**Kick-off: flange-mounted AC servo motor with holding brake and absolute position feedback**

Our customer leases machine tools and gantries. Its fitters move motors from machine to machine, so units are hoisted, knocked and splashed with coolant. A spare must go on without touching the machine, the cables or the amplifier. Plan for 4,000 a year.

**Output**
- 3.5 kW: 16.7 N m continuous at 2000 rpm, 50.1 N m peak, 2500 rpm maximum.
- Existing amplifiers: 200 V class, 17 A continuous, 51 A peak.
- Continuous duty to IEC 60034-1 in still air at 40 °C, on a bare 400 x 400 x 20 mm plate.
- Cogging below 2% of rated torque. Rotor inertia, brake included, at most 0.011 kg m².
- Shaft end takes 2058 N radial and 980 N thrust. With a 1200 N belt pull at 2000 rpm, bearings last 15,000 h.
- Without power it holds 40 N m. The brake supply gives 24 V and 40 W.
- 16,384 counts a turn. Position and turn count survive a shutdown on the amplifier's 3.6 V battery. The link is a serial pair with 5 V.

**Fit**
- Flange 176 mm square; pilot 114.3 0/-0.025, 3 high; four 13.5 holes on a 200 circle.
- Plain shaft 35 +0.010/0, standing 79 out.
- Upward MIL-DTL-5015 receptacles: 24-10 power, 20-29 encoder, 10SL-4 brake.
- At most 260 mm behind the flange face and 160 above the axis, without plugs. Sides and underside stay within the flange's square.
- At most 28 kg, with two M8 eye-bolt points.

**Use**
- IP65 with plugs mated, except at the shaft.
- Shaft seal and position sensor can each be replaced without opening the rest.

We have a general machine shop, a winding room and a test bay. Regular suppliers cover electronics, forgings, castings, sheet metal, plastics, rubber, springs, heat treatment and coatings.

## Design

## What the shaft end asks

Rated power is 16.7 N m x 209 rad/s = 3.5 kW. The belt sets the bearings and the 260 mm limit sets the layout. Depths below run rearward from the flange face.

## Getting the torque into 260 mm

A rotor 110 mm across with an 80 mm stack needs 11 kPa of shear at its surface for rated torque, a normal figure for a motor without a fan. The finished motor ends at 235.

| Choice | Taken | Alternative | Why it loses |
|---|---|---|---|
| Rotor | 110 across, 80 stack | 90 across | Stack grows to 80 x (110/90)² = 120; motor reaches 275 |
| Winding | 12 teeth, one coil each | Coils spread over many slots | Coil ends stand about 30 out, not 10.7; motor reaches about 274 |
| Frame | Extrusion | Casting | 1° of draft over 119 mm costs 2 mm of wall |
| Brake | Behind the rear bearing | Ahead of the front bearing | 42 mm more overhang cuts belt life to about 11,500 h |
| Encoder | Own bearings, sliding coupling | Disc on the motor shaft | Belt pull would shift the disc by more than the 0.003 mm it allows |

Eight poles suit the twelve teeth. Their cogging repeats every 15°, so the magnets lie in two rows 7.5° apart, half a period. With steeply crowned magnets, about 1% of rated torque should remain.

Each coil has 72 turns of 0.95 wire, and four in parallel make a phase. A coil then carries 17/4 = 4.25 A, or 6 A/mm². At 1.03 N m/A when hot, the motor generates 1.03 x 262/√3 = 156 V at 2500 rpm, which leaves 44 V for the stronger field of cold magnets and the winding's own drop.

## Holding a hot stator in aluminium

The frame is shrunk on the stator with 0.25 mm. Aluminium outgrows steel by 0.019 mm for each 10 K, so 0.08 is left at 110 °C, an estimated 1200 N m of grip. The corners are hollowed to a 5 mm wall, which lets a 24 mm washer sit on each M12 mounting screw. Body screws therefore stand one to a side, between the corners.

## Keeping magnets on

At 2500 rpm a 44 g magnet pulls 0.044 x 0.052 x 262² = 157 N. Adhesive and a 0.4 mm glass band hold it, leaving 0.8 mm of air to the stator. A moulded comb sets the spacing.

## Belt pull and thrust

The tip is 99 mm ahead of the front bearing's middle, and the bearings stand 107 apart. The front one carries 1.93 times the belt pull: 2.3 kN at 1200 N. A 6208, rated near 31 kN, lasts (31/2.31)³ million turns, about 20,000 h. It is the largest that fits inside the front cover's 90 mm screw circle.

The cover clamps the 6208's outer ring, so it takes thrust both ways. The rear 6206 slides against a wave washer, since the frame grows when hot. An O-ring in its bore stops it from creeping round.

At 2058 N the 35 mm shaft sees 37 MPa at its shoulder, and 36 MPa at the circlip groove. Even tripled for the groove's corners, that makes 108, against the 250 or so that C45 endures in rotating bending.

## A brake that holds when power fails

Six springs press the armature with 1490 N. Two lining faces at 57 mm mean radius give 2 x 0.35 x 1490 x 0.057 = 59 N m, and 48 if friction falls to 0.28. The coil has 17 ohms: 24²/17 = 34 W. At 120 °C and 21.6 V it should pull 2400 N.

Three spacers set the 0.2 mm gap and stop the armature from turning. They are ground to suit each lined disc, because moulded linings vary more than the gap allows. The disc slides on a toothed hub keyed to the shaft.

## Half a count of position

A count is 0.022°, or 0.006 mm at the 16 mm track. The glass disc is therefore centred within 0.003 under a microscope before its glue is cured. A plastic cross between two forks passes rotation without the shaft's side load. Magnetic latches count turns on the battery. The encoder may reach 106 °C, so its electronics are rated for 125 °C.

## Coolant, leads and plugs

O-rings seal the three body joints, front cover, cover screws and power receptacle. Gaskets seal the connector box, encoder cover and smaller receptacles. The shaft seal is FKM, since its lip may pass 110 °C.

Three phase leads rise through a grommet into the box. They run on for 65 to 90 mm past it, so the solder cups lift clear. Frame and box each have an earth screw. The brake leads loop beside the brake body. Six encoder wires fold behind the board, so the cover can be drawn back to reach their plug.

## What each piece is made of

| Pieces | Material | Process and what it asks |
|---|---|---|
| Front bracket, brake housing | A356 | Gravity die casting for thick sections; seats turned |
| Rear plate, encoder base and cover, connector box | A380 | Die casting; even walls and draft |
| Frame | 6063-T6 | Extruded, sawn, bored; one section throughout |
| Front cover | 6061-T6 | Turned |
| 160 laminations | M400-50A | Stamped in one stroke, so bore and outside agree |
| 24 bobbin halves, coupling cross | PPS-GF40 | Moulded; withstands the winding's heat |
| Magnet comb, brake spool | PBT-GF30 V0 | Moulded |
| Shaft, rotor core | C45 | Turned; fits ground |
| Brake hub, brake disc | C45 | Hobbed; laser-cut and broached |
| Brake body | S235 | Turned and milled; carries flux |
| Armature, fixed plate | S235 | Laser-cut, ground flat |
| Brake spacers | 11SMnPb30 | Turned, ground to length |
| Springs; linings | Spring steel; phenolic | Coiled; pressed hot |
| Coupling forks | Sintered steel | Pressed to shape |
| Encoder shaft; board | Stainless 303; FR4 | Turned; etched |
| Box and cover gaskets | NBR | Cut on a steel-rule die |

Magnets, bearings, seals, receptacles, wire, glass parts and fasteners are bought.

## Building it, and swapping what fails

1. Wind the stator and shrink the frame over it at 160 °C.
2. Build the rotor with the bracket and front cover, and slide it in.
3. Fit the rear plate and brake hub.
4. Slide the brake on with its coil powered. Two dowels enter the housing 5 mm before the disc meets the hub's pointed teeth.
5. Fit the encoder, its cover, the connector box and the other two receptacles; the brake's is already in its housing.

The seal comes out with the front cover, on four screws. The encoder comes out after its cover, plug and three screws.

## Verdicts

- **Continuous torque and heat: to be tested.** 17 A should give 17.5 N m before iron losses. The winding is estimated at 143 °C against 150, since IEC 60034-1 allows a fanless class F winding to rise 110 K above the 40 °C air.
- **Peak torque: to be tested.** The estimate is 50.7 N m after saturation and before losses, so it could fall just short. Iron, bearings and seal may take 0.6 N m; their drag must be summed before release, and if it is more, the stack must grow into the 25 mm still free at the rear.
- **2500 rpm on 200 V: to be tested**; 156 V generated hot, with the cold voltage and the winding's drop to be calculated first.
- **Cogging: to be tested**; about 1% expected.
- **Inertia: met**, 0.009 kg m² of 0.011 (core 0.0059, magnets 0.0019, the rest 0.0011).
- **Shaft loads: met**, 37 MPa at 2058 N; 980 N thrust puts 6 MPa on the circlip's groove and is small beside the cover's 14 kN clamp.
- **Belt life: unproven.** Fatigue allows about 20,000 h against 15,000, but beside a seal at 110 °C the grease may give out sooner. Its life must be worked out, and a high-temperature grease named in the order.
- **Holding 40 N m: not shown yet**; about 45 at low friction with the gap worn to 0.48 mm, where the springs still give 1400 N. Their load tolerance and loss of force in the heat have still to be taken off. **Brake supply: met**, 34 W of 40; release when hot is to be tested.
- **Counts and battery memory: to be tested.**
- **Flange and receptacles: met**, to the given sizes. **Shaft: open.** It stands 79 out, but is 35 across for only 75 of that and 40 next to the flange. The buyer must say whether every hub clears that; if not, the shaft must stay 35 through a smaller seal.
- **Envelope: met**, 235 of 260 behind the face, 142 of 160 above the axis, sides and underside within the flange's square.
- **Mass: met**, 25 kg of 28. **Eye bolts: met**, two M8 threads on top of the body. In the mounting face the eyes would have to come out before the motor is bolted on, which would leave 25 kg in the fitter's hands. One thread sits in a solid corner of the frame, 30 behind the flange face, so that its 36 mm eye stays 12 clear of the machine. The other sits in a boss on the brake housing, at 158. The centre of mass lies between them, at about 95. The line through both threads passes 2.4 beside it and 93 above it, a roll of 1.5°, and the rear seat's extra 12 of height tips the motor by about 3° on sling legs at 60°. So it hangs nearly level until its flange screws hold.
- **IP65: to be tested.**
- **Existing cables and amplifier: open.** The plugs fit, but the buyer must give the order of the contacts and the encoder's serial protocol, and the motor must match both.
- **Knocks: to be tested**, once the shock on the glass disc and upright receptacles is estimated.
- **4,000 a year: open** until the hours for 48,000 coils and 4,000 centred discs are added up.
- **Replacing seal and encoder: met**, but a new encoder's angle to the poles must be measured and stored.

Weak spots I accept:

- At a steady 2058 N the front bearing lasts only about 4000 h.
- On a 300 mm plate the winding would come near 153 °C, past the 150 allowed.
- The frame's grip ends near 150 °C.
- The braked shaft has 0.43° of play.

design.py (build123d, millimetres) builds the pieces and their assembly, and ends with product, the parts list, where each made piece names the folder of its shop programs. Its other words: bodies: what moves as one, the first standing still; joins: how the copies of a body hold; joints: a tree, each at 0 in the pose drawn; after: joints that move first; stops: copies that meet at the end of a range; springs: their two ends; cables: drawn only; order: each copy with the way it comes from, and how far; show: about six seconds of the product at work; stands: false if it is held, hung or bolted down; mounted: what a wall, door or bench holds; yearly: how many are made in a year; spec: the ratings, loads, sizes and flows of such a product; drives: what moves each axis; tools: tool points with their payload; tolerances: datums, sizes and fits that matter, by piece. Part 1 of 3:

FILE: design.py
"""AC servo motor, 3.5 kW at 2000 rpm, 176 flange, with a spring-applied brake and an absolute encoder.

Round pieces are drawn with z along the shaft, pointing to the rear, and y up.
A name that ends in _AT is a depth behind the flange face; one that ends in _Y is a height above the axis.
"""
import math

from build123d import *

# ---- Common sizes
STOCK, POUR_STOCK = 0.6, 1.2  # machining stock on pressure and on gravity die castings
DRAFT, CORE_DRAFT = 1, 2
LEAD = 0.5  # lead-in chamfer
EDGE_BREAK = 0.3  # on cut edges that a hand meets
GASKET_T, GASKET_GAP = 0.6, 0.5  # as cut, and as squeezed
SMALL_CORD, SMALL_GLAND_DEPTH, SMALL_GLAND_W = 1.5, 1.15, 2.1  # O-rings of the front cover, the rear bearing and the power receptacle
PITCH = {2.5: 0.45, 3: 0.5, 4: 0.7, 5: 0.8, 6: 1, 8: 1.25}
TAP_DRILL = {2.5: 2.05, 3: 2.5, 4: 3.3, 5: 4.2, 6: 5, 8: 6.8}
CLEAR = {2.5: 2.9, 3: 3.4, 4: 4.5, 5: 5.5, 6: 6.6, 8: 9}
DRILL_POINT = 140

# ---- Flange: 176 square, pilot 114.3 0/-0.025, four M12 on a 200 circle
SIZE = 176
AXIS_HEIGHT = SIZE / 2
FLANGE_T, FLANGE_CORNER, FLANGE_CORNER_R, FLANGE_DRAFT = 18, 14, 3, 1.5
MOUNT_PCD, MOUNT_D, MOUNT_ANGLE = 200, 13.5, 45
PILOT_D, PILOT_H, PILOT_BAND = 114.29, 3, (-0.015, 0.01)
TIE_PCD, TIE_M = 184, 8
TIE_ANGLES = (30, 120, 210, 300)  # body screws, one a side
SPARE_ANGLES = (60, 150, 240, 330)
EYE_M, EYE_THREAD, EYE_SINK_D, EYE_COLLAR_D, EYE_BOSS_W = 8, 13, 9, 20, 21  # eye bolts, DIN 580
# Seen from above, the eyes stand on either side of the axis, ahead of the centre of mass and behind it. It lies about 95 behind the flange face.
FRONT_EYE_X, FRONT_EYE_AT, REAR_EYE_X, REAR_EYE_AT = -45, 30, 38, 158
DOWEL_ANGLE, DOWEL_D, DOWEL_TIGHT, DOWEL_LOOSE, DOWEL_DEPTH = SPARE_ANGLES[3], 8, 7.97, 8.2, 9  # tight in the frame, loose in the rest
GUIDE_ANGLES, GUIDE_L, GUIDE_DEPTH = SPARE_ANGLES[2:], 35, 22  # the rear dowels guide the brake housing before the brake's teeth meet
POCKET_W, POCKET_DEPTH, POCKET_DRAFT, POCKET_BEVEL, POCKET_EDGE_R = 19, 9.5, 3, 0.6, 1.2
TIE_WASHER = (13, 0.8)
WEB_T, RIM_IN_R, RIB_W, RIB_COUNT, COVER_BOSS_D = 5, 77, 4, 8, 12  # inside of the bracket

# ---- Front cover, seal and fixed bearing
COVER_D, COVER_SEAT_AT, COVER_PLAY = 108, 9, 0.2
COVER_PCD, COVER_M, COVER_ANGLE, COVER_CBORE_D, COVER_CBORE_DEPTH = 90, 5, 45, 15, 8.5
COVER_ANGLES = range(COVER_ANGLE, 360, 90)
COVER_WASHERS = ((12, 0.8), (9.2, 0.7))
SCREW_RING_D, SCREW_GLAND_DEPTH = 6, 0.9  # an O-ring round each screw seals between cover and bracket
RING_LEAD_ANGLE, RING_LEAD_R, RECESS_LEAD_L, REBATE_LEAD_L = 20, 0.3, 1.4, 0.7  # the cover's O-ring is led in on both its sides, to ISO 3601-2
SEAL_D, SEAL_OD, SEAL_W = 40, 60, 8
# The 6208 is the largest that fits inside the cover's screws. At 2000 rpm it lasts 20,000 h with 1200 N at the shaft's tip, 4000 h with the limit of 2058 N.
FRONT_BEARING = (40, 80, 18)
FRONT_BEARING_AT = 11
BEARING_CLIP = dict(t=1.75, groove_d=37.5, groove_w=1.85, lug=6, back=4.4, gap=5.6, wide=5, hole=2.5)  # DIN 471, 40
COLLAR_AT = FRONT_BEARING_AT + FRONT_BEARING[2]
# The cover stands clear of the bracket, so that its screws (3.5 N m, 14 kN in all) clamp the outer ring on the hub's shoulder.
RING_LAND_D, HUB_SHOULDER_T, COVER_GAP, COVER_THREAD = 70, 4, 0.3, 13
HUB_END_AT = COLLAR_AT + HUB_SHOULDER_T

# ---- Frame
FRAME_AT, FRAME_L = FLANGE_T, 119
HOLLOW, HOLLOW_R, LOBE_R, CROWN = 57.5, 15, 3, 2  # hollowed corners and crowned sides
GROOVE_W, TOP_GROOVE_DEPTH, SIDE_GROOVE_DEPTH, GROOVE_R = 4, 2.5, 3, 0.5
TOP_GROOVES, SIDE_GROOVES = (33, 41, 49), (27.5, 35.5)  # the underside has the sides' pattern
FRONT_REGISTER_D, REGISTER_D, EXTRUDED_BORE = 164, 165, 162
TIE_THREAD = 20
SPIGOT_L, SPIGOT_PLAY, CORD, GLAND_DEPTH, GLAND_W, GLAND_FROM = 6, 0.07, 2, 1.5, 2.8, 1.5  # O-ring joints
CENTRING_PLAY, CENTRING_BAND = 0.01, (0, 0.03)  # the two spigots that centre the bearings in the frame are transition fits in its H7 registers
OPENING_AT, OPENING_D, GROMMET_BORE, GROMMET_D, GROMMET_LIP, GROMMET_BARB = 123.5, 10, 7, 14, 2, 0.7  # for the phase leads
EARTH_X, EARTH_AT, EARTH_M, EARTH_WASHERS = 12, 84, 4, ((9, 0.8), (8, 0.5))
EARTH_SPOT_D, EARTH_SPOT_DEPTH, EARTH_SPOT_L = 10, 0.3, 11  # the terminal's seat is milled, and masked from the paint
BOX_THREAD = 4.3  # blind, so that no water follows the box's screws into the motor

# ---- Stator: 12 teeth
STACK_AT, SHEET_T, SHEETS = 36, 0.5, 160
STACK_L = SHEETS * SHEET_T
SHRINK_FIT = 0.25  # the aluminium frame loses 0.019 of it for each 10 K: at 110 C, 0.08 is left and holds 1200 N m
STATOR_D, STATOR_BORE, TEETH = REGISTER_D + SHRINK_FIT, 112, 12
TOOTH_W, TOOTH_NECK, SLOT_FLOOR, SLOT_MOUTH, TIP_T = 14, 58.5, 73, 3, 1.8
BOBBIN_PLAY, BOBBIN_WALL, BOBBIN_CROWN, BOBBIN_H, BOBBIN_FLANGE_T, BOBBIN_DRAFT = 0.05, 1.5, 2.5, 13, 2, 0.5
POST_W, POST_PITCH = 6, 12
LINER_R, CHEEK_R, RELIEF_R = BOBBIN_WALL / 2, BOBBIN_FLANGE_T / 2, 0.6  # inside corners; at the stack's square edge the round is sunk into the crown
CUFF_H, LINER_LIP = 4, 2  # the slot's liner stands past the stack and past the coil: 3 mm of creepage to the core
COIL_IN, COIL_OUT = TOOTH_NECK + 1.6, SLOT_FLOOR - BOBBIN_PLAY - BOBBIN_WALL
BOBBIN_PARTING, COIL_PARTING = 0.4, 1.3  # to the middle of the slot, where the winding needle runs

# ---- Rotor: 8 poles
CORE_D, CORE_BORE, CORE_OVER, CORE_RECESS_D, CORE_RECESS = 100, 45, 1, 80, 2  # the recesses take balancing putty
CORE_AT, CORE_L = STACK_AT - CORE_OVER, STACK_L + 2 * CORE_OVER
POLES, MAGNET_W, MAGNET_T, MAGNET_L, MAGNET_CROWN_R, BAND_T = 8, 35, 4.8, 40, 33, 0.4
# Two rows of magnets stand half a cogging period apart. With their steep crowns this leaves about 1% of the rated torque as cogging.
SKEW = 360 / math.lcm(TEETH, POLES) / 2
COMB_D, COMB_T, COMB_PLAY, FINGER_L = 104.8, CORE_L - 2 * MAGNET_L, 0.1, 12  # the comb between the rows spaces and stops the magnets
CORE_RIB_D, CORE_RIB_W = 101.2, 1  # the comb's stop

# ---- Rear plate and sliding bearing
PLATE_AT, PLATE_T = FRAME_AT + FRAME_L, 6
REAR_BEARING = (30, 62, 16)  # 6206
REAR_BEARING_AT = 119
REAR_WAVE = (61.6, 52.3, 0.7, 2.8)  # outside, inside, sheet, working height
CREEP_RING_AT = REAR_BEARING_AT + REAR_BEARING[2] / 2  # an O-ring in the bore lets the outer ring slide, but not creep round
REAR_HUB_D, PLATE_HOLE_D, SPIGOT_IN_R, GUSSETS = 73, 36, 78.5, 6

# ---- Brake housing
HOUSING_AT, HOUSING_L, HOUSING_WALL = PLATE_AT + PLATE_T, 48, 5
RECESS_DEPTH, RECESS_R = 11, 9
PAD_H, PAD_W, PAD_CORNER, TOWER_W, TOWER_Y = 4.5, 90, 9, 42, 59.5  # seat of the encoder
PAD_AT = HOUSING_AT + HOUSING_L + PAD_H
PAD_CORE_D, PAD_CORE_DEPTH, ENCODER_REGISTER_D = 82, 4, 56
BOSS_AT, BOSS_W, BOSS_Y, BOSS_HOLE_D = 167, 27, 100, 16

# ---- Brake, freed by 24 V
# Springs of 1490 N hold 60 N m at a friction of 0.35, and 48 at 0.28. At 120 C and 21.6 V the coil pulls 2400 N, and lifts until wear has opened the gap to 0.48.
BRAKE_D, BRAKE_BORE, BRAKE_BODY_L, BRAKE_PILOT = 154, 54, 23, 3
BRAKE_SEAT_AT = HOUSING_AT + HOUSING_L - HOUSING_WALL
BRAKE_BODY_AT = BRAKE_SEAT_AT - BRAKE_BODY_L
BRAKE_GAP, ARMATURE_T, FIXED_PLATE_T, FIXED_PLATE_BORE = 0.2, 7.6, 5.6, 70  # ground from 8 and 6 plate
DISC_D, DISC_T, LINING_BORE, LINING_T = 126, 2.5, 102, 1.5
ARMATURE_AT = BRAKE_BODY_AT - BRAKE_GAP - ARMATURE_T
DISC_AT = ARMATURE_AT - LINING_T - DISC_T
SPACER_AT = DISC_AT - LINING_T
SPACER_D, SPACER_L, SPACER_PLAY, SPACER_M = 10, BRAKE_BODY_AT - SPACER_AT, 0.2, 5  # ground in threes from long blanks, to suit the lined disc and set the gap under the springs' load
BRAKE_PCD, BRAKE_M, BRAKE_THREAD = 138, 6, 13
SPACER_ANGLES, SPRING_ANGLES, BRAKE_SCREW_ANGLES = (30, 150, 270), tuple(range(0, 360, 60)), (45, 135, 225, 315)
BONDED_SEAL, SPOT_D, SPOT_DEPTH = (6.7, 8.25, 11, 1), 12, 1  # under the brake screws: lip, inside and outside of the ring, thickness
SPRING_D, SPRING_WIRE, SPRING_COILS, SPRING_FREE, SPRING_POCKET_D, SPRING_POCKET = 10, 2, 5.5, 23.5, 10.5, 19
WINDOW_IN, WINDOW_OUT, WINDOW_DEPTH, LEAD_SLOT_W, LEAD_SLOT_DEPTH = 80, 124, 15.5, 8, 9
SPOOL_L, SPOOL_WALL, SPOOL_PLAY = 14, 1.3, 0.3
GATE_FLAT = 1  # on the spool's cheeks, so that the gate's vestige stays inside their circle; the winding ends under it
HUB_AT, HUB_L, HUB_BORE, SPLINE_MODULE, SPLINE_TEETH, SPLINE_PLAY = 145, 22, 25, 2, 22, 0.1
HUB_CONE, POINT_L, POINT_ANGLE = 4, 5, 60  # the hub's teeth are pointed, so that they centre the disc and turn it into mesh
KEY_W, KEY_H, KEY_L, KEY_SUNK, KEYWAY_DEPTH = 8, 7, 20, 4, 3.3  # DIN 6885 A
HUB_CLIP = dict(t=1.2, groove_d=23.9, groove_w=1.3, lug=4.4, back=3, gap=4.2, wide=4, hole=2)  # DIN 471, 25

# ---- Sliding-cross coupling
FORK_BORE, FORK_BOSS_D, FORK_BOSS_L, FORK_T, FORK_HUB_D, FORK_SPAN, FORK_W, FORK_SLOT = 7, 10.5, 3.5, 4.5, 15, 35, 9, 4
FORK_L = FORK_BOSS_L + FORK_T
CROSS_D, CROSS_BORE, CROSS_T, CROSS_PLAY = 23, 12, 2.5, 0.5
# Each lug is two leaves that point outward. Only a bead at each tip touches the slot, with 7 N, and takes up the backlash.
LUG_IN, LUG_OUT, LUG_W, LUG_H, LEAF_T = 9.2, 17, 3.6, 3, 1
BEAD_L, BEAD_D, LEAF_PRELOAD = 2, 1.2, 0.1
FORK_AT = 173.5
CROSS_AT = FORK_AT + FORK_L + CROSS_PLAY
ENCODER_SHAFT_AT = CROSS_AT + CROSS_T + CROSS_PLAY
FORK_FLAT, STUB_PLAY = 2.95, 0.1
STUB_D, STUB_FLAT = FORK_BORE - STUB_PLAY, FORK_FLAT - STUB_PLAY / 2

# ---- Shaft: 35 +0.010/0, 79 long, 75 usable
SHAFT_D, SHAFT_OUT, SHAFT_USABLE, SHAFT_CHAMFER, CENTRE_D, CENTRE_DRILL, CENTRE_DEPTH = 35, 79, 75, 1, 4.5, 3, 6
COLLAR_D, REAR_SHOULDER_D, SHOULDER_R = 50, 37, 1.2
SHAFT_BAND, FRONT_SEAT_BAND, REAR_SEAT_BAND = (0, 0.01), (-0.008, 0.003), (-0.008, 0.001)  # on the sizes as drawn; both bearing seats come to k5

# ---- Encoder; the angle between its disc and the poles is measured on test and stored in its controller
BASE_D, BASE_T, BASE_SPIGOT_L, BASE_HUB_D, BASE_PCD, BASE_M, BASE_ANGLES = 74, 3.5, 4, 23, 67, 3, (90, 210, 320)  # uneven: it fits one way only
SMALL_BEARING = (8, 16, 5)  # 688
SMALL_WAVE = (15.6, 12.8, 0.2, 0.9)
SMALL_BEARING_AT = ENCODER_SHAFT_AT + FORK_L
SMALL_BEARING_2_AT = SMALL_BEARING_AT + SMALL_BEARING[2] + SMALL_WAVE[3]
SMALL_END_AT = SMALL_BEARING_2_AT + SMALL_BEARING[2]
CODE_D, CODE_BORE, CODE_T, CODE_AT, CODE_SEAT_D, CODE_SEAT_T, TRACK_R = 40, 10, 1.1, 210.5, 18, 2.5, 16
TURN_MAGNET_D, TURN_MAGNET_L, TURN_MAGNET_PLAY = 6, 3, 0.1  # in the spindle's end, for counting turns on the battery
LAMP_D, LAMP_L, LAMP_FLANGE_D, LAMP_FLANGE_T = 4.7, 6.1, 5.4, 0.4  # TO-46 can with a lens; its tab, which lies in the wires' slot, is left out
LAMP_ANGLE, LAMP_AT, LAMP_SEAT_D, LAMP_BOSS_D, LAMP_SLOT_W, LAMP_SLOT_FLOOR = 270, 203.5, 5.5, 9, 4, 2
MASK_GAP, MASK_T, SENSOR_W, SENSOR_T = 0.3, 0.5, 5, 1.2
BOARD_AT = CODE_AT + CODE_T + MASK_GAP + MASK_T + SENSOR_T
BOARD_D, BOARD_T, BOARD_PCD, BOARD_M, BOARD_HOLE_D, BOARD_ANGLES = 58, 1.6, 50, 2.5, 2.7, (30, 150, 240)
BOARD_POST_D, BOARD_THREAD = 6.5, 6
PIN_ANGLES, PIN_D, PIN_L, PIN_OUT, PIN_TIGHT, PIN_LOOSE = (0, 195), 2.5, 8, 2.5, 2.48, 2.55  # two dowels locate the board
LAMP_PADS, LAMP_HOLE_D = ((-1.27, -24), (1.27, -24)), 1
HEADER_WAYS, HEADER_PITCH, HEADER_Y, HEADER_W, HEADER_L, HEADER_H = 6, 2, 18.9, 16, 9.4, 6.4  # Molex DuraClik, side entry, surface mount
CAP_AT, CAP_L, CAP_D, CAP_WALL, CAP_FLANGE_T = PAD_AT + GASKET_GAP, 39, 86, 3, 4
TOWER_ROOF, TOWER_RIBS, TOWER_RIB_GAP = 3.5, 7.5, 23  # the roof, and the ribs under it that take the receptacle's screws
CAP_PCD, CAP_M, CAP_ANGLES, CAP_WASHER = 100, 4, (45, 135, 225, 315), (7.6, 1)
CAP_THREAD, TOWER_THREAD, SIGNAL_WASHER = 5.6, 4.6, (6.2, 0.7)  # both threads are blind
TOWER_AT = CAP_AT + CAP_L / 2

# ---- Connector box
POWER_AT, BOX_Y, BOX_H, BOX_W = 111.5, SIZE / 2 + GASKET_GAP, 29, 46
BOX_FRONT, BOX_REAR, BOX_LEAN, BOX_CORNER_R, BOX_EDGE_R = 36.5, 23, 6, 1.5, 0.8
BOX_WALL, BOX_ROOF, BOX_BOSS_D = 2.5, 3.5, 7
PRY_L, PRY_H, PRY_D, PRY_OUT = 6, 1, 4, 1.2  # notches to lever the box off
POWER_WASHERS = ((7, 0.8), (6.2, 1.2))
POWER_RING_D = 37  # its O-ring lies in a rebate, so that the receptacle seats on bare metal and is earthed with the box
BOND_X, BOND_Y, BOND_Z, BOND_BOSS_W, BOND_SPOT_D, BOND_THREAD = 12, -25.5, 17, 8, 11.5, 7  # the box's own earth screw, under its roof

# ---- MIL-DTL-5015 box receptacles, shell sizes 24, 20 and 10SL
POWER = dict(flange=44.5, t=3, pitch=34.9, screw=3, hole=3.7, thread=38.1, tpi=18, high=24.5, tail_d=34.9, tail=8, pin_d=3.6, pin_tail=13,
             pins=[(0, 0, 1), (9.5, 30, 6)])
SIGNAL = dict(flange=38.1, t=3, pitch=29.4, screw=3, hole=3.1, thread=31.75, tpi=18, high=21.5, tail_d=28.6, tail=8, pin_d=1.6, pin_tail=11,
              pins=[(0, 0, 1), (5, 90, 4), (10, 15, 12)])
BRAKE_PLUG = dict(flange=25.4, t=2, pitch=18.3, screw=2.5, hole=3.1, thread=15.9, tpi=24, high=16.5, tail_d=15.9, tail=7, pin_d=1.6, pin_tail=10,
                  pins=[(2.4, 0, 2)])  # its barrel stands behind the box
TAIL_PLAY = 1

MOTOR = Plane(origin=(0, 0, AXIS_HEIGHT), x_dir=(-1, 0, 0), z_dir=(0, 1, 0))
UP = (Align.CENTER, Align.CENTER, Align.MIN)


# ---------------------------------------------------------------- Sketches and cutters
def polar(r, angle):
    return (r * math.cos(math.radians(angle)), r * math.sin(math.radians(angle)))


def circle_of(pcd, angles):
    return [polar(pcd / 2, angle) for angle in angles]


def square_of(pitch):
    return [(sx * pitch / 2, sy * pitch / 2) for sx, sy in ((1, 1), (-1, 1), (-1, -1), (1, -1))]


def pins_of(shell):
    return [polar(r, first + 360 * k / count) for r, first, count in shell["pins"] for k in range(count)]


def slope(depth, angle):
    return depth * math.tan(math.radians(angle))


def section(points):
    """Half section of a round piece, from (r, z) or (r, z, fillet radius)."""
    with BuildSketch(Plane.XZ) as half:
        Polygon(*[point[:2] for point in points], align=None)
        for r, z, radius in (point for point in points if len(point) == 3):
            fillet(half.vertices().sort_by_distance((r, z, 0))[0], radius)
    return half.sketch


def blind_hole(d, depth):
    """A drilled hole from z = 0 down, with the drill's point."""
    with BuildPart() as hole:
        revolve(section([(0, 0), (d / 2, 0), (d / 2, -depth), (0, -depth - slope(d / 2, 90 - DRILL_POINT / 2))]))
    return hole.part


def drill_depth(m, thread):
    return thread + 2 * PITCH[m]


def tapped_hole(m, thread):
    with BuildPart() as hole:
        add(blind_hole(TAP_DRILL[m], drill_depth(m, thread)))
        Cylinder(m / 2, thread, align=(Align.CENTER, Align.CENTER, Align.MAX))
    return hole.part


def eye_hole():
    """For an eye bolt, from its collar's seat at z = 0 down."""
    with BuildPart() as hole:
        add(tapped_hole(EYE_M, EYE_THREAD))
        Cone(EYE_M / 2, EYE_SINK_D / 2, (EYE_SINK_D - EYE_M) / 2, align=(Align.CENTER, Align.CENTER, Align.MAX))
    return hole.part


def cored_hole(d, depth, draft=DRAFT):
    """What a core pin leaves, from z = 0 up."""
    with BuildPart() as pin:
        Cone(d / 2, d / 2 - slope(depth, draft), depth, align=UP)
    return pin.part


def inside_corners(part):
    """The sharp hollow edges of a casting or moulding, which get a radius."""
    normals = {}
    for face in part.faces():
        for edge in face.edges():
            normals.setdefault(edge, []).append(face.normal_at(edge @ 0.5))
    return [edge for edge, (one, *other) in normals.items()
            if other and one.get_angle(other[0]) > 10 and part.is_inside(edge @ 0.5 + (one - other[0]).normalized() * 0.05)]


def rim_at(part, height, plane=Plane.XY):
    """The outer edges of the flat face at that height."""
    faces = part.faces().filter_by(plane).filter_by(lambda face: abs(plane.to_local_coords(face.center()).Z - height) < 0.01)
    return faces.sort_by(SortBy.AREA)[-1].outer_wire().edges()


def spigot(d, root, way, play):
    """Outline of a spigot with its O-ring groove, from its root to its end."""
    r, floor = (d - play) / 2, d / 2 - GLAND_DEPTH
    steps = [(r, 0), (r, GLAND_FROM), (floor, GLAND_FROM), (floor, GLAND_FROM + GLAND_W), (r, GLAND_FROM + GLAND_W),
             (r, SPIGOT_L - LEAD), (r - LEAD, SPIGOT_L)]
    return [(radius, root + way * z) for radius, z in steps]


def body_outline(z=0):
    """Outline of frame, rear plate and brake housing: flat above and below, crowned at the sides, hollow at the corners."""
    half, side = SIZE / 2, SIZE / 2 - CROWN
    with BuildSketch(Plane.XY.offset(z)) as outline:
        with BuildLine():
            Polyline((side, HOLLOW), (HOLLOW, HOLLOW), (HOLLOW, half), (-HOLLOW, half), (-HOLLOW, HOLLOW), (-side, HOLLOW))
            ThreePointArc((-side, HOLLOW), (-half, 0), (-side, -HOLLOW))
            Polyline((-side, -HOLLOW), (-HOLLOW, -HOLLOW), (-HOLLOW, -half), (HOLLOW, -half), (HOLLOW, -HOLLOW), (side, -HOLLOW))
            ThreePointArc((side, -HOLLOW), (half, 0), (side, HOLLOW))
        make_face()
        corners = outline.vertices().sort_by_distance((0, 0, 0))
        fillet(corners[4:], LOBE_R)
        fillet(outline.vertices().sort_by_distance((0, 0, 0))[:4], HOLLOW_R)
    return outline.sketch


def pad_outline(z, inset=0):
    """Outline of the encoder's seat, its gasket and its cover's flange."""
    with BuildSketch(Plane.XY.offset(z)) as outline:
        Rectangle(PAD_W - 2 * inset, PAD_W - 2 * inset)
        chamfer(outline.vertices(), PAD_CORNER)
        Rectangle(TOWER_W + 2 - 2 * inset, TOWER_Y + 1 - inset, align=(Align.CENTER, Align.MIN))
        fillet(outline.vertices(), 2)
    return outline.sketch


def spline_outline(tip_r, root_r, thicker):
    """Involute teeth of 20 degrees, one on +x."""
    pitch_r = SPLINE_MODULE * SPLINE_TEETH / 2
    base_r = pitch_r * math.cos(math.radians(20))

    def half_tooth(r):
        pressure = math.acos(min(base_r / r, 1))
        involute = math.tan(math.radians(20)) - math.radians(20) - math.tan(pressure) + pressure
        return math.degrees((math.pi * SPLINE_MODULE / 2 + thicker) / (2 * pitch_r) + involute)

    step = 360 / SPLINE_TEETH
    with BuildSketch() as teeth:
        with BuildLine():
            for middle in (k * step for k in range(SPLINE_TEETH)):
                for side in (-1, 1):
                    foot, *flank = (polar(r, middle + side * half_tooth(r)) for r in (root_r, base_r, pitch_r, tip_r))
                    Line(foot, flank[0])
                    ThreePointArc(*flank)
                RadiusArc(polar(tip_r, middle - half_tooth(tip_r)), polar(tip_r, middle + half_tooth(tip_r)), -tip_r)
                RadiusArc(polar(root_r, middle + half_tooth(root_r)), polar(root_r, middle + step - half_tooth(root_r)), -root_r)
        make_face()
    return teeth.sketch


# ---------------------------------------------------------------- Front bracket (z = 0: flange face)
BEARING_BORE_R = FRONT_BEARING[1] / 2
BRACKET_FACE = [(PILOT_D / 2 - LEAD, -PILOT_H), (PILOT_D / 2, LEAD - PILOT_H), (PILOT_D / 2, 0)]
BRACKET_RECESS = [(COVER_D / 2 + slope(RECESS_LEAD_L, RING_LEAD_ANGLE), -PILOT_H), (COVER_D / 2, RECESS_LEAD_L - PILOT_H, RING_LEAD_R), (COVER_D / 2, COVER_SEAT_AT),
                  (BEARING_BORE_R + LEAD, COVER_SEAT_AT), (BEARING_BORE_R, COVER_SEAT_AT + LEAD), (BEARING_BORE_R, COLLAR_AT),
                  (RING_LAND_D / 2, COLLAR_AT), (RING_LAND_D / 2, HUB_END_AT)]
BRACKET_SPIGOT = spigot(FRONT_REGISTER_D, FLANGE_T, 1, CENTRING_PLAY)


def flange_outline(z=0):
    with BuildSketch(Plane.XY.offset(z)) as outline:
        Rectangle(SIZE, SIZE)
        chamfer(outline.vertices(), FLANGE_CORNER)
        fillet(outline.vertices(), FLANGE_CORNER_R)
    return outline.sketch


def flange_blank():
    with BuildPart() as flange:
        extrude(flange_outline(-POUR_STOCK), amount=FLANGE_T + 2 * POUR_STOCK, taper=FLANGE_DRAFT)
    return flange.part


def flange_edge_breaks():
    """What the chamfer mill takes off round both faces of the flange."""
    with BuildPart() as flange:
        add(flange_blank())
        Box(2 * SIZE, 2 * SIZE, FLANGE_T, align=UP, mode=Mode.INTERSECT)
        chamfer(rim_at(flange.part, 0) + rim_at(flange.part, FLANGE_T), EDGE_BREAK)
    with BuildPart() as cut:
        Box(2 * SIZE, 2 * SIZE, FLANGE_T, align=UP)
        add(flange.part, mode=Mode.SUBTRACT)
    return cut.part


def screw_pockets(depth, draft, wider=0):
    """Four pockets for the bracket screws, each open to its own side of the flange; shallow and steep, the bevel round their mouths."""
    x, y = polar(TIE_PCD / 2, TIE_ANGLES[0])
    with BuildPart() as pockets:
        with BuildSketch(Plane.XY.offset(depth)):
            with PolarLocations(0, 4):
                with Locations((x + POCKET_W / 2, y)):
                    SlotCenterToCenter(POCKET_W, POCKET_W + wider + 2 * slope(POCKET_DEPTH - depth, POCKET_DRAFT))
        extrude(amount=-depth - POUR_STOCK, taper=-draft)
    return pockets.part


def pocket_edges(part):
    """Where the pockets' walls break out of the flange's sides."""
    screws = [Vector(x, y, POCKET_DEPTH / 2) for x, y in circle_of(TIE_PCD, TIE_ANGLES)]
    return [edge for edge in part.edges() if edge.bounding_box().size.Z > POCKET_DEPTH / 2 and max(abs(edge.center().X), abs(edge.center().Y)) > SIZE / 2 - 1
            and min((edge.center() - screw).length for screw in screws) < 0.75 * POCKET_W]


def bracket_casting():
    rear, rim, hub = FLANGE_T + POUR_STOCK, FLANGE_T + SPIGOT_L + POUR_STOCK, HUB_END_AT + POUR_STOCK
    spigot_r, hub_r, floor = FRONT_REGISTER_D / 2 + POUR_STOCK, COVER_PCD / 2 + 1, COVER_SEAT_AT + WEB_T
    pilot_r, recess_r, bore_r = PILOT_D / 2 + POUR_STOCK, COVER_D / 2 - POUR_STOCK, BEARING_BORE_R - POUR_STOCK
    front, seat, shoulder, hole_r = -PILOT_H - POUR_STOCK, COVER_SEAT_AT - POUR_STOCK, COLLAR_AT - POUR_STOCK, RING_LAND_D / 2 - POUR_STOCK
    with BuildPart() as casting:
        add(flange_blank())
        revolve(section([(0, front), (pilot_r - 0.1, front), (pilot_r + 0.1, -POUR_STOCK), (spigot_r + 0.1, -POUR_STOCK), (spigot_r + 0.1, rear),
                         (spigot_r - 0.1, rim), (hub_r + 5, rim), (hub_r + 5, hub), (0, hub)]))
        # the hollow behind the web, its ribs, and bosses for the cover's screws
        revolve(section([(hub_r, hub), (hub_r + 0.6, floor, 2), (recess_r + WEB_T, floor, 3), (recess_r + WEB_T + 0.4, WEB_T, 2),
                         (RIM_IN_R, WEB_T, 2), (RIM_IN_R + 0.9, hub)]), mode=Mode.SUBTRACT)
        with BuildSketch(Plane.XY.offset(WEB_T - 1)):
            with PolarLocations((hub_r + RIM_IN_R) / 2, RIB_COUNT):
                Rectangle(RIM_IN_R - hub_r + 4, RIB_W + 1)
        extrude(amount=FLANGE_T - WEB_T, taper=CORE_DRAFT)
        with Locations(*[(x, y, floor - 1) for x, y in circle_of(COVER_PCD, COVER_ANGLES)]):
            add(cored_hole(COVER_BOSS_D + 1, hub - floor + 1, CORE_DRAFT))
        revolve(section([(0, front), (recess_r + 0.2, front), (recess_r - 0.2, seat, 1), (bore_r + 0.25, seat), (bore_r - 0.2, shoulder, 1.5),
                         (hole_r + 0.1, shoulder), (hole_r - 0.1, hub), (0, hub)]), mode=Mode.SUBTRACT)
        add(screw_pockets(POCKET_DEPTH, POCKET_DRAFT), mode=Mode.SUBTRACT)
        with Locations(*[(x, y, -POUR_STOCK) for x, y in circle_of(MOUNT_PCD, range(MOUNT_ANGLE, 360, 90))]):
            add(cored_hole(MOUNT_D - 2 * POUR_STOCK, rear + POUR_STOCK, CORE_DRAFT), mode=Mode.SUBTRACT)
        fillet(inside_corners(casting.part), 1.5)
        fillet(pocket_edges(casting.part), POCKET_EDGE_R)
        add(screw_pockets(POCKET_BEVEL, 45), mode=Mode.SUBTRACT)
    return casting.part


def make_front_bracket():
    far, rim = SIZE, FLANGE_T + SPIGOT_L
    with BuildPart() as bracket:
        add(bracket_casting())
        revolve(section([(far, 0), *BRACKET_FACE[::-1], *BRACKET_RECESS, (RIM_IN_R - 5, HUB_END_AT), (RIM_IN_R - 5, rim),
                         *BRACKET_SPIGOT[::-1], (far, FLANGE_T)]), mode=Mode.INTERSECT)
        add(flange_edge_breaks(), mode=Mode.SUBTRACT)
        for face in (Plane.YX, Plane.XY.offset(FLANGE_T)):
            with Locations(face):
                with PolarLocations(MOUNT_PCD / 2, 4, MOUNT_ANGLE):
                    CounterSinkHole(MOUNT_D / 2, MOUNT_D / 2 + EDGE_BREAK, counter_sink_angle=90)
        with Locations(*circle_of(TIE_PCD, TIE_ANGLES)):
            Hole(CLEAR[TIE_M] / 2)
        with Locations(*[Location(place + (COVER_SEAT_AT,), (180, 0, 0)) for place in circle_of(COVER_PCD, COVER_ANGLES)]):
            add(tapped_hole(COVER_M, COVER_THREAD), mode=Mode.SUBTRACT)
        with Locations((*polar(TIE_PCD / 2, DOWEL_ANGLE), FLANGE_T)):
            add(blind_hole(DOWEL_LOOSE, DOWEL_DEPTH), mode=Mode.SUBTRACT)
    return bracket.part


# ---------------------------------------------------------------- Front cover (z = 0: outer face)
COVER_T = PILOT_H + COVER_SEAT_AT - COVER_GAP
COVER_L = PILOT_H + FRONT_BEARING_AT
COVER_R, COVER_SPIGOT_R = (COVER_D - COVER_PLAY) / 2, BEARING_BORE_R - 0.03
COVER_GLAND_R, SCREW_GLAND_D = COVER_D / 2 - SMALL_GLAND_DEPTH, SCREW_RING_D + 2 * SMALL_CORD
COVER_GLAND = PILOT_H + COVER_SEAT_AT - SMALL_GLAND_W
COVER_OUTSIDE = [(COVER_R - LEAD, 0), (COVER_R, LEAD), (COVER_R, COVER_GLAND), (COVER_GLAND_R, COVER_GLAND), (COVER_GLAND_R, COVER_T - REBATE_LEAD_L, RING_LEAD_R),
                 (COVER_GLAND_R - slope(REBATE_LEAD_L, RING_LEAD_ANGLE), COVER_T, RING_LEAD_R),
                 (COVER_SPIGOT_R, COVER_T), (COVER_SPIGOT_R, COVER_L - 0.3), (COVER_SPIGOT_R - 0.3, COVER_L)]
COVER_INSIDE = [(SEAL_OD / 2 + LEAD, 0), (SEAL_OD / 2, 2 * LEAD), (SEAL_OD / 2, SEAL_W), (SEAL_OD / 2 - 4, SEAL_W), (SEAL_OD / 2 - 4, COVER_T - 1),
                (RING_LAND_D / 2, COVER_T - 1), (RING_LAND_D / 2, COVER_L)]


def make_front_cover():
    with BuildPart() as cover:
        revolve(section(COVER_OUTSIDE + COVER_INSIDE[::-1]))
        with PolarLocations(COVER_PCD / 2, 4, COVER_ANGLE):
            Hole(CLEAR[COVER_M] / 2)
            Cylinder(COVER_CBORE_D / 2, COVER_CBORE_DEPTH, align=UP, mode=Mode.SUBTRACT)
            Cone(COVER_CBORE_D / 2 + EDGE_BREAK, COVER_CBORE_D / 2, EDGE_BREAK, align=UP, mode=Mode.SUBTRACT)
            with Locations((0, 0, COVER_T - SCREW_GLAND_DEPTH)):
                Cylinder(SCREW_GLAND_D / 2, SCREW_GLAND_DEPTH, align=UP, mode=Mode.SUBTRACT)
    return cover.part


# ---------------------------------------------------------------- Frame (z = 0: front end)
FRAME_BORE = [(REGISTER_D / 2 + LEAD, FRAME_L), (REGISTER_D / 2, FRAME_L - 2 * LEAD), (REGISTER_D / 2, STACK_AT - FRAME_AT),
              (FRONT_REGISTER_D / 2, STACK_AT - FRAME_AT), (FRONT_REGISTER_D / 2, 2 * LEAD), (FRONT_REGISTER_D / 2 + LEAD, 0)]
FRAME_TOP = Plane(origin=(0, SIZE / 2, -FRAME_AT), x_dir=(-1, 0, 0), z_dir=(0, 1, 0))  # its y is the depth


def frame_section():
    """The extruded section; the corner that takes the front eye bolt has no hole, and no grooves under the eye's collar."""
    with BuildSketch() as profile:
        add(body_outline())
        with Locations(*[(side * x, SIZE / 2) for x in TOP_GROOVES for side in (-1, 1) if abs(side * x + FRONT_EYE_X) > EYE_COLLAR_D / 2]):
            RectangleRounded(GROOVE_W, 2 * TOP_GROOVE_DEPTH, GROOVE_R, mode=Mode.SUBTRACT)
        with PolarLocations(SIZE / 2, 3, 180, 270):
            with Locations(*[(0, side * y) for y in SIDE_GROOVES for side in (-1, 1)]):
                RectangleRounded(2 * SIDE_GROOVE_DEPTH, GROOVE_W, GROOVE_R, mode=Mode.SUBTRACT)
        Circle(EXTRUDED_BORE / 2, mode=Mode.SUBTRACT)
        with Locations(*circle_of(TIE_PCD, TIE_ANGLES + SPARE_ANGLES[1:])):
            Circle(TAP_DRILL[TIE_M] / 2, mode=Mode.SUBTRACT)
    return profile.sketch


def make_frame():
    wall = SIZE / 2 - STATOR_BORE / 2
    with BuildPart() as frame:
        extrude(frame_section(), amount=FRAME_L, dir=(0, 0, 1))
        chamfer(rim_at(frame.part, 0) + rim_at(frame.part, FRAME_L), EDGE_BREAK)
        revolve(section([(0, FRAME_L), *FRAME_BORE, (0, 0)]), mode=Mode.SUBTRACT)
        for end, dowels in ((0, [DOWEL_ANGLE]), (FRAME_L, GUIDE_ANGLES)):
            with Locations(*[(x, y, end) for x, y in circle_of(TIE_PCD, TIE_ANGLES)]):
                Cylinder(TIE_M / 2, 2 * TIE_THREAD, mode=Mode.SUBTRACT)
            with Locations(*[(x, y, end) for x, y in circle_of(TIE_PCD, dowels)]):
                Cylinder(DOWEL_TIGHT / 2, 2 * DOWEL_DEPTH, mode=Mode.SUBTRACT)
        with BuildSketch(FRAME_TOP):
            with Locations((0, OPENING_AT)):
                Circle(OPENING_D / 2)
            with Locations((EARTH_X, EARTH_AT)):
                Circle(EARTH_M / 2)
        extrude(amount=-wall, mode=Mode.SUBTRACT)
        with BuildSketch(FRAME_TOP):
            with Locations((EARTH_X - EARTH_SPOT_L / 2, EARTH_AT)):
                SlotCenterToCenter(EARTH_SPOT_L, EARTH_SPOT_D)
        extrude(amount=-EARTH_SPOT_DEPTH, mode=Mode.SUBTRACT)
        with Locations(FRAME_TOP):
            with Locations(*[(x, POWER_AT + y) for x, y in square_of(POWER["pitch"])]):
                add(tapped_hole(POWER["screw"], BOX_THREAD), mode=Mode.SUBTRACT)
            with Locations((FRONT_EYE_X, FRONT_EYE_AT)):
                add(eye_hole(), mode=Mode.SUBTRACT)
    return frame.part


# ---------------------------------------------------------------- Stator (a tooth lies on +x)
HALF_PITCH = 180 / TEETH
TIP_BORE = polar(STATOR_BORE / 2, HALF_PITCH - math.degrees(SLOT_MOUTH / STATOR_BORE))
TIP_BACK = tuple(a + b for a, b in zip(TIP_BORE, polar(TIP_T, HALF_PITCH)))
LINER_FACE, LINER_WIDE = TOOTH_W / 2 + BOBBIN_PLAY + BOBBIN_WALL, slope(COIL_OUT, HALF_PITCH) - BOBBIN_PARTING
COIL_KNEE = (LINER_WIDE - LINER_LIP + COIL_PARTING) / slope(1, HALF_PITCH)


def coil_build(x):
    """Thickness of the winding: it grows with the slot, and stops short of the liner's lip."""
    return slope(min(x, COIL_KNEE), HALF_PITCH) - COIL_PARTING - LINER_FACE


def make_lamination():
    flank = [TIP_BORE, TIP_BACK, (TOOTH_NECK, TOOTH_W / 2), (SLOT_FLOOR, TOOTH_W / 2), (SLOT_FLOOR, slope(SLOT_FLOOR, HALF_PITCH))]
    with BuildSketch() as slot:
        Polygon((0, 0), *flank, align=None)
        mirror(about=Plane.XZ.rotated((0, 0, HALF_PITCH)))
    with BuildPart() as sheet:
        with BuildSketch():
            Circle(STATOR_D / 2)
            Circle(STATOR_BORE / 2, mode=Mode.SUBTRACT)
            with PolarLocations(0, TEETH):
                add(slot.sketch, mode=Mode.SUBTRACT)
        extrude(amount=SHEET_T)
    return sheet.part


def make_bobbin_half():
    """z = 0 lies on the end of the stack; the skirts line the slots down to its middle."""
    # the tape that covers the joint between two halves is left out
    side, floor = TOOTH_W / 2 + BOBBIN_PLAY, SLOT_FLOOR - BOBBIN_PLAY
    face, tip, wide = LINER_FACE, TIP_BACK[1], LINER_WIDE
    with BuildPart() as skirt:
        with BuildSketch():
            Polygon((TIP_BACK[0] + BOBBIN_PLAY, tip), (TOOTH_NECK + BOBBIN_PLAY, side), (floor, side), (floor, wide), (COIL_OUT, wide),
                    (COIL_OUT, face), (COIL_IN - LEAD, face), (TIP_BACK[0] + BOBBIN_WALL + 0.15, tip), align=None)
        extrude(amount=STACK_L / 2 - 0.2, dir=(0, 0, -1), taper=BOBBIN_DRAFT)
        fillet(skirt.edges().filter_by(lambda edge: edge.length > STACK_L / 4).sort_by(Axis.Y)[:2], 2 * LINER_R)
        fillet(inside_corners(skirt.part), LINER_R)
    with BuildPart() as bobbin:
        with BuildSketch(Plane.YZ.offset(COIL_IN - 1)) as crown:
            Rectangle(2 * face, BOBBIN_CROWN, align=(Align.CENTER, Align.MIN))
            fillet(crown.vertices().group_by(Axis.Y)[-1], BOBBIN_CROWN - LEAD)
        extrude(amount=floor - COIL_IN + 1)
        with BuildSketch():
            with Locations((COIL_IN - BOBBIN_FLANGE_T / 2, 0)):
                Rectangle(BOBBIN_FLANGE_T, 2 * tip)
            with Locations(*[(COIL_OUT + BOBBIN_FLANGE_T / 2, way * POST_PITCH / 2) for way in (-1, 1)]):
                Rectangle(BOBBIN_FLANGE_T, POST_W)
        extrude(amount=BOBBIN_H, taper=DRAFT)
        with BuildSketch():
            with Locations((COIL_OUT + BOBBIN_FLANGE_T / 2, 0)):
                Rectangle(BOBBIN_FLANGE_T, 2 * wide)
        extrude(amount=CUFF_H, taper=DRAFT)
        fillet(bobbin.edges().filter_by(Axis.X).group_by(Axis.Z)[-1].filter_by(lambda edge: edge.center().X < COIL_IN), 6)
        fillet([edge for edge in inside_corners(bobbin.part) if edge.center().Z < CUFF_H - LEAD], CHEEK_R)
        add([skirt.part, skirt.part.mirror(Plane.XZ)])
        with BuildSketch(Plane.YZ):
            with GridLocations(2 * (side - RELIEF_R), 0, 2, 1):
                Circle(RELIEF_R)
        extrude(amount=STATOR_D / 2, mode=Mode.SUBTRACT)
    return bobbin.part


def make_coil():
    """z = 0 is the middle of the stack."""
    # 72 turns of 0.95 wire, drawn as one pack
    face, end = LINER_FACE, STACK_L / 2 + BOBBIN_CROWN
    inner_r = BOBBIN_CROWN - LEAD
    with BuildPart() as coil:
        for x in (COIL_IN, COIL_KNEE, COIL_OUT):
            build = coil_build(x)
            with BuildSketch(Plane.YZ.offset(x)):
                RectangleRounded(2 * (face + build), 2 * (end + build), inner_r + build)
        loft(ruled=True)
        with BuildSketch(Plane.YZ):
            RectangleRounded(2 * face, 2 * end, inner_r)
        extrude(amount=SLOT_FLOOR, mode=Mode.SUBTRACT)
        fillet([edge for cheek in coil.faces().filter_by(Plane.YZ) for edge in cheek.inner_wires()[0].edges()], CHEEK_R)
    return coil.part


# ---------------------------------------------------------------- Shaft (z = 0: flange face) and rotor
TIP_AT, SHOULDER_AT, SHAFT_END_AT = -SHAFT_OUT, SHAFT_USABLE - SHAFT_OUT, FORK_AT + FORK_L
SEAT_AT, SEAT_END_AT = CORE_AT + CORE_RECESS, CORE_AT + CORE_L - CORE_RECESS
CLIP_AT, KEY_AT, REAR_END_AT = HUB_AT + HUB_L, HUB_AT + HUB_L / 2, REAR_BEARING_AT + REAR_BEARING[2]
TRACK_D, FRONT_SEAT_D, CORE_SEAT_D, REAR_SEAT_D, HUB_SEAT_D = SEAL_D - 0.04, FRONT_BEARING[0] + 0.01, CORE_BORE + 0.06, REAR_BEARING[0] + 0.01, HUB_BORE - 0.02
SHAFT_FRONT = [(SHAFT_D / 2 - SHAFT_CHAMFER, TIP_AT), (SHAFT_D / 2, TIP_AT + SHAFT_CHAMFER), (SHAFT_D / 2, SHOULDER_AT, SHOULDER_R),
               (TRACK_D / 2 - LEAD, SHOULDER_AT), (TRACK_D / 2, SHOULDER_AT + 2 * LEAD), (TRACK_D / 2, FRONT_BEARING_AT - 1),
               (FRONT_SEAT_D / 2, FRONT_BEARING_AT), (FRONT_SEAT_D / 2, COLLAR_AT), (COLLAR_D / 2 - LEAD, COLLAR_AT), (COLLAR_D / 2, COLLAR_AT + LEAD)]
SHAFT_REAR = [(STUB_D / 2 - LEAD, SHAFT_END_AT), (STUB_D / 2, SHAFT_END_AT - LEAD), (STUB_D / 2, FORK_AT), (HUB_SEAT_D / 2 - 1, FORK_AT),
              (HUB_SEAT_D / 2, FORK_AT - 2), (HUB_SEAT_D / 2, HUB_AT),
              (REAR_SEAT_D / 2 - 0.3, HUB_AT), (REAR_SEAT_D / 2 - 0.3, REAR_END_AT + 1), (REAR_SEAT_D / 2, REAR_END_AT), (REAR_SEAT_D / 2, REAR_BEARING_AT),
              (REAR_SHOULDER_D / 2, REAR_BEARING_AT), (REAR_SHOULDER_D / 2, SEAT_END_AT + 1), (CORE_SEAT_D / 2 - LEAD, SEAT_END_AT + 1),
              (CORE_SEAT_D / 2, SEAT_END_AT), (CORE_SEAT_D / 2, SEAT_AT), (COLLAR_D / 2, SEAT_AT)]
CLIP_GROOVES = ((BEARING_CLIP, FRONT_BEARING_AT - BEARING_CLIP["groove_w"]), (HUB_CLIP, CLIP_AT))
CORE_INSIDE = [(CORE_RECESS_D / 2 + LEAD, 0), (CORE_RECESS_D / 2, LEAD), (CORE_RECESS_D / 2, CORE_RECESS, 1), (CORE_BORE / 2 + 1, CORE_RECESS),
               (CORE_BORE / 2, CORE_RECESS + 1)]

def stub_flat():
    """What the cutter takes off a stub, from z = 0 up, for the flat that drives its fork."""
    with BuildPart() as flat:
        with Locations((STUB_FLAT, 0)):
            Box(STUB_D, STUB_D, FORK_L, align=(Align.MIN, Align.CENTER, Align.MIN))
    return flat.part


def make_shaft():
    with BuildPart() as shaft:
        revolve(section([(0, TIP_AT), *SHAFT_FRONT, *SHAFT_REAR[::-1], (0, SHAFT_END_AT)]))
        for end in (Plane.XY.offset(SHAFT_END_AT), Plane.YX.offset(-TIP_AT)):
            with Locations(end):
                add(blind_hole(CENTRE_DRILL, CENTRE_DEPTH), mode=Mode.SUBTRACT)
                CounterSinkHole(CENTRE_DRILL / 2, CENTRE_D / 2, CENTRE_DEPTH / 2, 60)
        for clip, at in CLIP_GROOVES:
            with BuildSketch(Plane.XY.offset(at)):
                Circle(COLLAR_D / 2)
                Circle(clip["groove_d"] / 2, mode=Mode.SUBTRACT)
            extrude(amount=clip["groove_w"], mode=Mode.SUBTRACT)
        with Locations((0, 0, FORK_AT)):
            add(stub_flat(), mode=Mode.SUBTRACT)
        with BuildSketch(Plane.YZ.offset(HUB_BORE / 2 - KEY_SUNK)):
            with Locations((0, KEY_AT)):
                SlotOverall(KEY_L, KEY_W, rotation=90)
        extrude(amount=KEY_H, mode=Mode.SUBTRACT)
    return shaft.part


def make_rotor_core():
    with BuildPart() as core:
        revolve(section([(CORE_D / 2, CORE_L / 2), (CORE_D / 2, LEAD), (CORE_D / 2 - LEAD, 0), *CORE_INSIDE, (CORE_BORE / 2, CORE_L / 2)]))
        mirror(about=Plane.XY.offset(CORE_L / 2))
        with BuildSketch(Plane.XY.offset(MAGNET_L)):
            Circle(CORE_RIB_D / 2)
            Circle(CORE_BORE / 2, mode=Mode.SUBTRACT)
        extrude(amount=CORE_RIB_W)
    return core.part


CROWN_OFFSET = CORE_D / 2 + MAGNET_T - MAGNET_CROWN_R


def make_magnet():
    with BuildPart() as magnet:
        with BuildSketch():
            with Locations((CROWN_OFFSET, 0)):
                Circle(MAGNET_CROWN_R)
            Rectangle(CORE_D, MAGNET_W, align=(Align.MIN, Align.CENTER), mode=Mode.INTERSECT)
            Circle(CORE_D / 2, mode=Mode.SUBTRACT)
        extrude(amount=MAGNET_L)
    return magnet.part


def make_magnet_comb():
    """z = 0 is the ring's front face. The front fingers pass over the core's rib, and the ring stops on it."""
    front_r, rear_r = (CORE_RIB_D + COMB_PLAY) / 2, (CORE_D + COMB_PLAY) / 2
    with BuildPart() as comb:
        revolve(section([(front_r, 0), (COMB_D / 2, 0), (COMB_D / 2, COMB_T), (rear_r, COMB_T), (rear_r, CORE_RIB_W), (front_r, CORE_RIB_W)]))
        for z, inner_r, side in ((0, front_r, -1), (COMB_T, rear_r, 1)):
            with BuildSketch(Plane.XY.offset(z)):
                Circle(COMB_D / 2)
                Circle(inner_r, mode=Mode.SUBTRACT)
                with PolarLocations(CORE_D / 2, POLES, side * SKEW / 2):
                    Rectangle(4 * MAGNET_T, MAGNET_W + COMB_PLAY, mode=Mode.SUBTRACT)
            extrude(amount=side * FINGER_L, taper=DRAFT)
    return comb.part


def make_magnet_band():
    """Glass tape, stretched from crown to crown."""
    with BuildSketch() as centres:
        RegularPolygon(CROWN_OFFSET, POLES)
    with BuildPart() as band:
        with BuildSketch():
            offset(centres.sketch, MAGNET_CROWN_R + BAND_T)
            offset(centres.sketch, MAGNET_CROWN_R, mode=Mode.SUBTRACT)
        extrude(amount=MAGNET_L)
    return band.part


# ---------------------------------------------------------------- Rear plate (z = 0: against the frame)
REAR_HUB_END, WAVE_SEAT = REAR_BEARING_AT - PLATE_AT, REAR_END_AT + REAR_WAVE[3] - PLATE_AT
REAR_BORE_R = REAR_BEARING[1] / 2 + 0.01
PLATE_BORE = [(REAR_BORE_R + LEAD, REAR_HUB_END), (REAR_BORE_R, REAR_HUB_END + 2 * LEAD), (REAR_BORE_R, WAVE_SEAT), (PLATE_HOLE_D / 2, WAVE_SEAT)]
CREEP_GLAND_R, CREEP_GLAND = REAR_BEARING[1] / 2 + SMALL_GLAND_DEPTH, CREEP_RING_AT - PLATE_AT - SMALL_GLAND_W / 2
PLATE_FRONT_SPIGOT, PLATE_REAR_SPIGOT = spigot(REGISTER_D, 0, -1, CENTRING_PLAY), spigot(REGISTER_D, PLATE_T, 1, SPIGOT_PLAY)


def rear_plate_casting():
    front, rear, end = -STOCK, PLATE_T + STOCK, REAR_HUB_END - STOCK
    spigot_r, hub_r, bore_r, reach = REGISTER_D / 2 + STOCK, REAR_HUB_D / 2, REAR_BORE_R - STOCK, STATOR_BORE / 2
    with BuildPart() as gussets:
        with BuildSketch(Plane.XY.offset(WAVE_SEAT + 1)):
            with PolarLocations((hub_r + reach) / 2, GUSSETS):
                Rectangle(reach - hub_r + 6, RIB_W)
        extrude(amount=REAR_HUB_END, taper=CORE_DRAFT)
        revolve(section([(0, WAVE_SEAT + 1), (reach + 1, WAVE_SEAT + 1), (hub_r - 3, REAR_HUB_END + 3), (0, REAR_HUB_END + 3)]), mode=Mode.INTERSECT)
    with BuildPart() as casting:
        extrude(body_outline(rear), amount=rear - front, dir=(0, 0, -1), taper=DRAFT)
        Cylinder(spigot_r - 1, 4 * PLATE_T, mode=Mode.SUBTRACT)
        revolve(section([(PLATE_HOLE_D / 2 - STOCK, PLATE_T), (SPIGOT_IN_R - 0.3, PLATE_T, 1), (SPIGOT_IN_R, rear + SPIGOT_L), (spigot_r - 0.1, rear + SPIGOT_L),
                         (spigot_r + 0.1, rear), (spigot_r + 0.1, front), (spigot_r - 0.1, front - SPIGOT_L), (SPIGOT_IN_R, front - SPIGOT_L),
                         (SPIGOT_IN_R - 0.3, WAVE_SEAT, 1.5), (hub_r + 0.6, WAVE_SEAT, 2), (hub_r, end), (bore_r + 0.25, end),
                         (bore_r - 0.2, WAVE_SEAT - STOCK, 1), (PLATE_HOLE_D / 2 - STOCK + 0.2, WAVE_SEAT - STOCK)]))
        add(gussets.part)
        fillet(inside_corners(casting.part), 0.8)
    return casting.part


def make_rear_plate():
    far, inside = SIZE, SPIGOT_IN_R - 5
    with BuildPart() as plate:
        add(rear_plate_casting())
        revolve(section([(far, 0), *PLATE_FRONT_SPIGOT, (inside, -SPIGOT_L), (inside, REAR_HUB_END), *PLATE_BORE, (PLATE_HOLE_D / 2, PLATE_T + SPIGOT_L),
                         *PLATE_REAR_SPIGOT[::-1], (far, PLATE_T)]), mode=Mode.INTERSECT)
        with Locations(*circle_of(TIE_PCD, TIE_ANGLES)):
            Hole(CLEAR[TIE_M] / 2)
        with Locations(*circle_of(TIE_PCD, GUIDE_ANGLES)):
            Hole(DOWEL_LOOSE / 2)
        with Locations((0, 0, CREEP_GLAND)):
            Cylinder(CREEP_GLAND_R, SMALL_GLAND_W, align=UP, mode=Mode.SUBTRACT)
    return plate.part


# ---------------------------------------------------------------- Brake housing (z = 0: against the rear plate)
BRAKE_SEAT, PAD_TOP, BOSS_Z = BRAKE_SEAT_AT - HOUSING_AT, PAD_AT - HOUSING_AT, BOSS_AT - HOUSING_AT
HOUSING_MOUTH = [(REGISTER_D / 2 + LEAD, 0), (REGISTER_D / 2, 2 * LEAD), (REGISTER_D / 2, SPIGOT_L + 1), (REGISTER_D / 2 - 2, SPIGOT_L + 3)]
HOUSING_SEAT = [(BRAKE_D / 2 + LEAD, BRAKE_SEAT - BRAKE_PILOT - POUR_STOCK), (BRAKE_D / 2, BRAKE_SEAT - BRAKE_PILOT + LEAD), (BRAKE_D / 2, BRAKE_SEAT)]
HOUSING_REGISTER = [(ENCODER_REGISTER_D / 2, PAD_TOP - LEAD), (ENCODER_REGISTER_D / 2 + LEAD, PAD_TOP)]
BOSS_TOP = Plane(origin=(0, BOSS_Y, BOSS_Z), x_dir=(-1, 0, 0), z_dir=(0, 1, 0))
BOSS_THREAD = 7


def boss_outline():
    """The bosses of the brake's receptacle and of the rear eye bolt."""
    with BuildSketch(BOSS_TOP.offset(POUR_STOCK)) as outline:
        RectangleRounded(BOSS_W, BOSS_W, 2)
        with Locations((REAR_EYE_X, REAR_EYE_AT - BOSS_AT)):
            RectangleRounded(EYE_BOSS_W, EYE_BOSS_W, 2)
    return outline.sketch


def housing_envelope():
    """The outside of the casting, without the bosses on top."""
    x, y = polar(TIE_PCD / 2, TIE_ANGLES[0])
    with BuildPart() as envelope:
        extrude(body_outline(-POUR_STOCK), amount=HOUSING_L + POUR_STOCK, dir=(0, 0, 1), taper=DRAFT)
        fillet(envelope.faces().sort_by(Axis.Z)[-1].edges(), 1)
        with BuildSketch(Plane.XY.offset(HOUSING_L - RECESS_DEPTH)):
            with PolarLocations(0, 4):
                with Locations((x - RECESS_R, y - RECESS_R)):
                    RectangleRounded(4 * RECESS_R, 4 * RECESS_R, RECESS_R, align=Align.MIN)
        extrude(amount=RECESS_DEPTH + 1, taper=-CORE_DRAFT, mode=Mode.SUBTRACT)
        extrude(pad_outline(HOUSING_L, -LEAD), amount=PAD_H + POUR_STOCK, taper=CORE_DRAFT)
    return envelope.part


def boss_hole():
    with BuildPart() as hole:
        with Locations(BOSS_TOP.offset(POUR_STOCK) * Rot(180, 0, 90)):
            add(cored_hole(BOSS_HOLE_D + 1, BOSS_Y - BRAKE_D / 2, 1.5))
    return hole.part


def housing_room():
    mouth, seat, step, pilot = REGISTER_D / 2 - POUR_STOCK, BRAKE_SEAT - POUR_STOCK, BRAKE_SEAT - BRAKE_PILOT, BRAKE_D / 2 - POUR_STOCK
    hollow, register = BRAKE_SEAT + PAD_CORE_DEPTH, ENCODER_REGISTER_D / 2 - POUR_STOCK
    with BuildPart() as room:
        revolve(section([(0, -POUR_STOCK), (mouth + 0.1, -POUR_STOCK), (mouth - slope(step, 1.2), step, 1.5), (pilot, step), (pilot - 0.1, seat, 1.5),
                         (PAD_CORE_D / 2 + 1, seat), (PAD_CORE_D / 2, hollow, 1.5), (register + 0.1, hollow), (register - 0.1, PAD_TOP + POUR_STOCK),
                         (0, PAD_TOP + POUR_STOCK)]))
    return room.part


def housing_casting():
    with BuildPart() as casting:
        add(housing_envelope())
        extrude(boss_outline(), amount=REGISTER_D / 2 - BOSS_Y, taper=-CORE_DRAFT)
        add(housing_room(), mode=Mode.SUBTRACT)
        fillet(inside_corners(casting.part), 1.5)
        add(boss_hole(), mode=Mode.SUBTRACT)
        with Locations(*[(x, y, -POUR_STOCK) for x, y in circle_of(TIE_PCD, SPARE_ANGLES[:2])]):  # cores that keep the wall even
            add(cored_hole(CLEAR[TIE_M] + 1, HOUSING_L - RECESS_DEPTH, CORE_DRAFT), mode=Mode.SUBTRACT)
        with Locations(*[(x, y, -POUR_STOCK) for x, y in circle_of(TIE_PCD, GUIDE_ANGLES)]):
            add(cored_hole(DOWEL_LOOSE - 2, GUIDE_DEPTH + POUR_STOCK, CORE_DRAFT), mode=Mode.SUBTRACT)
    return casting.part
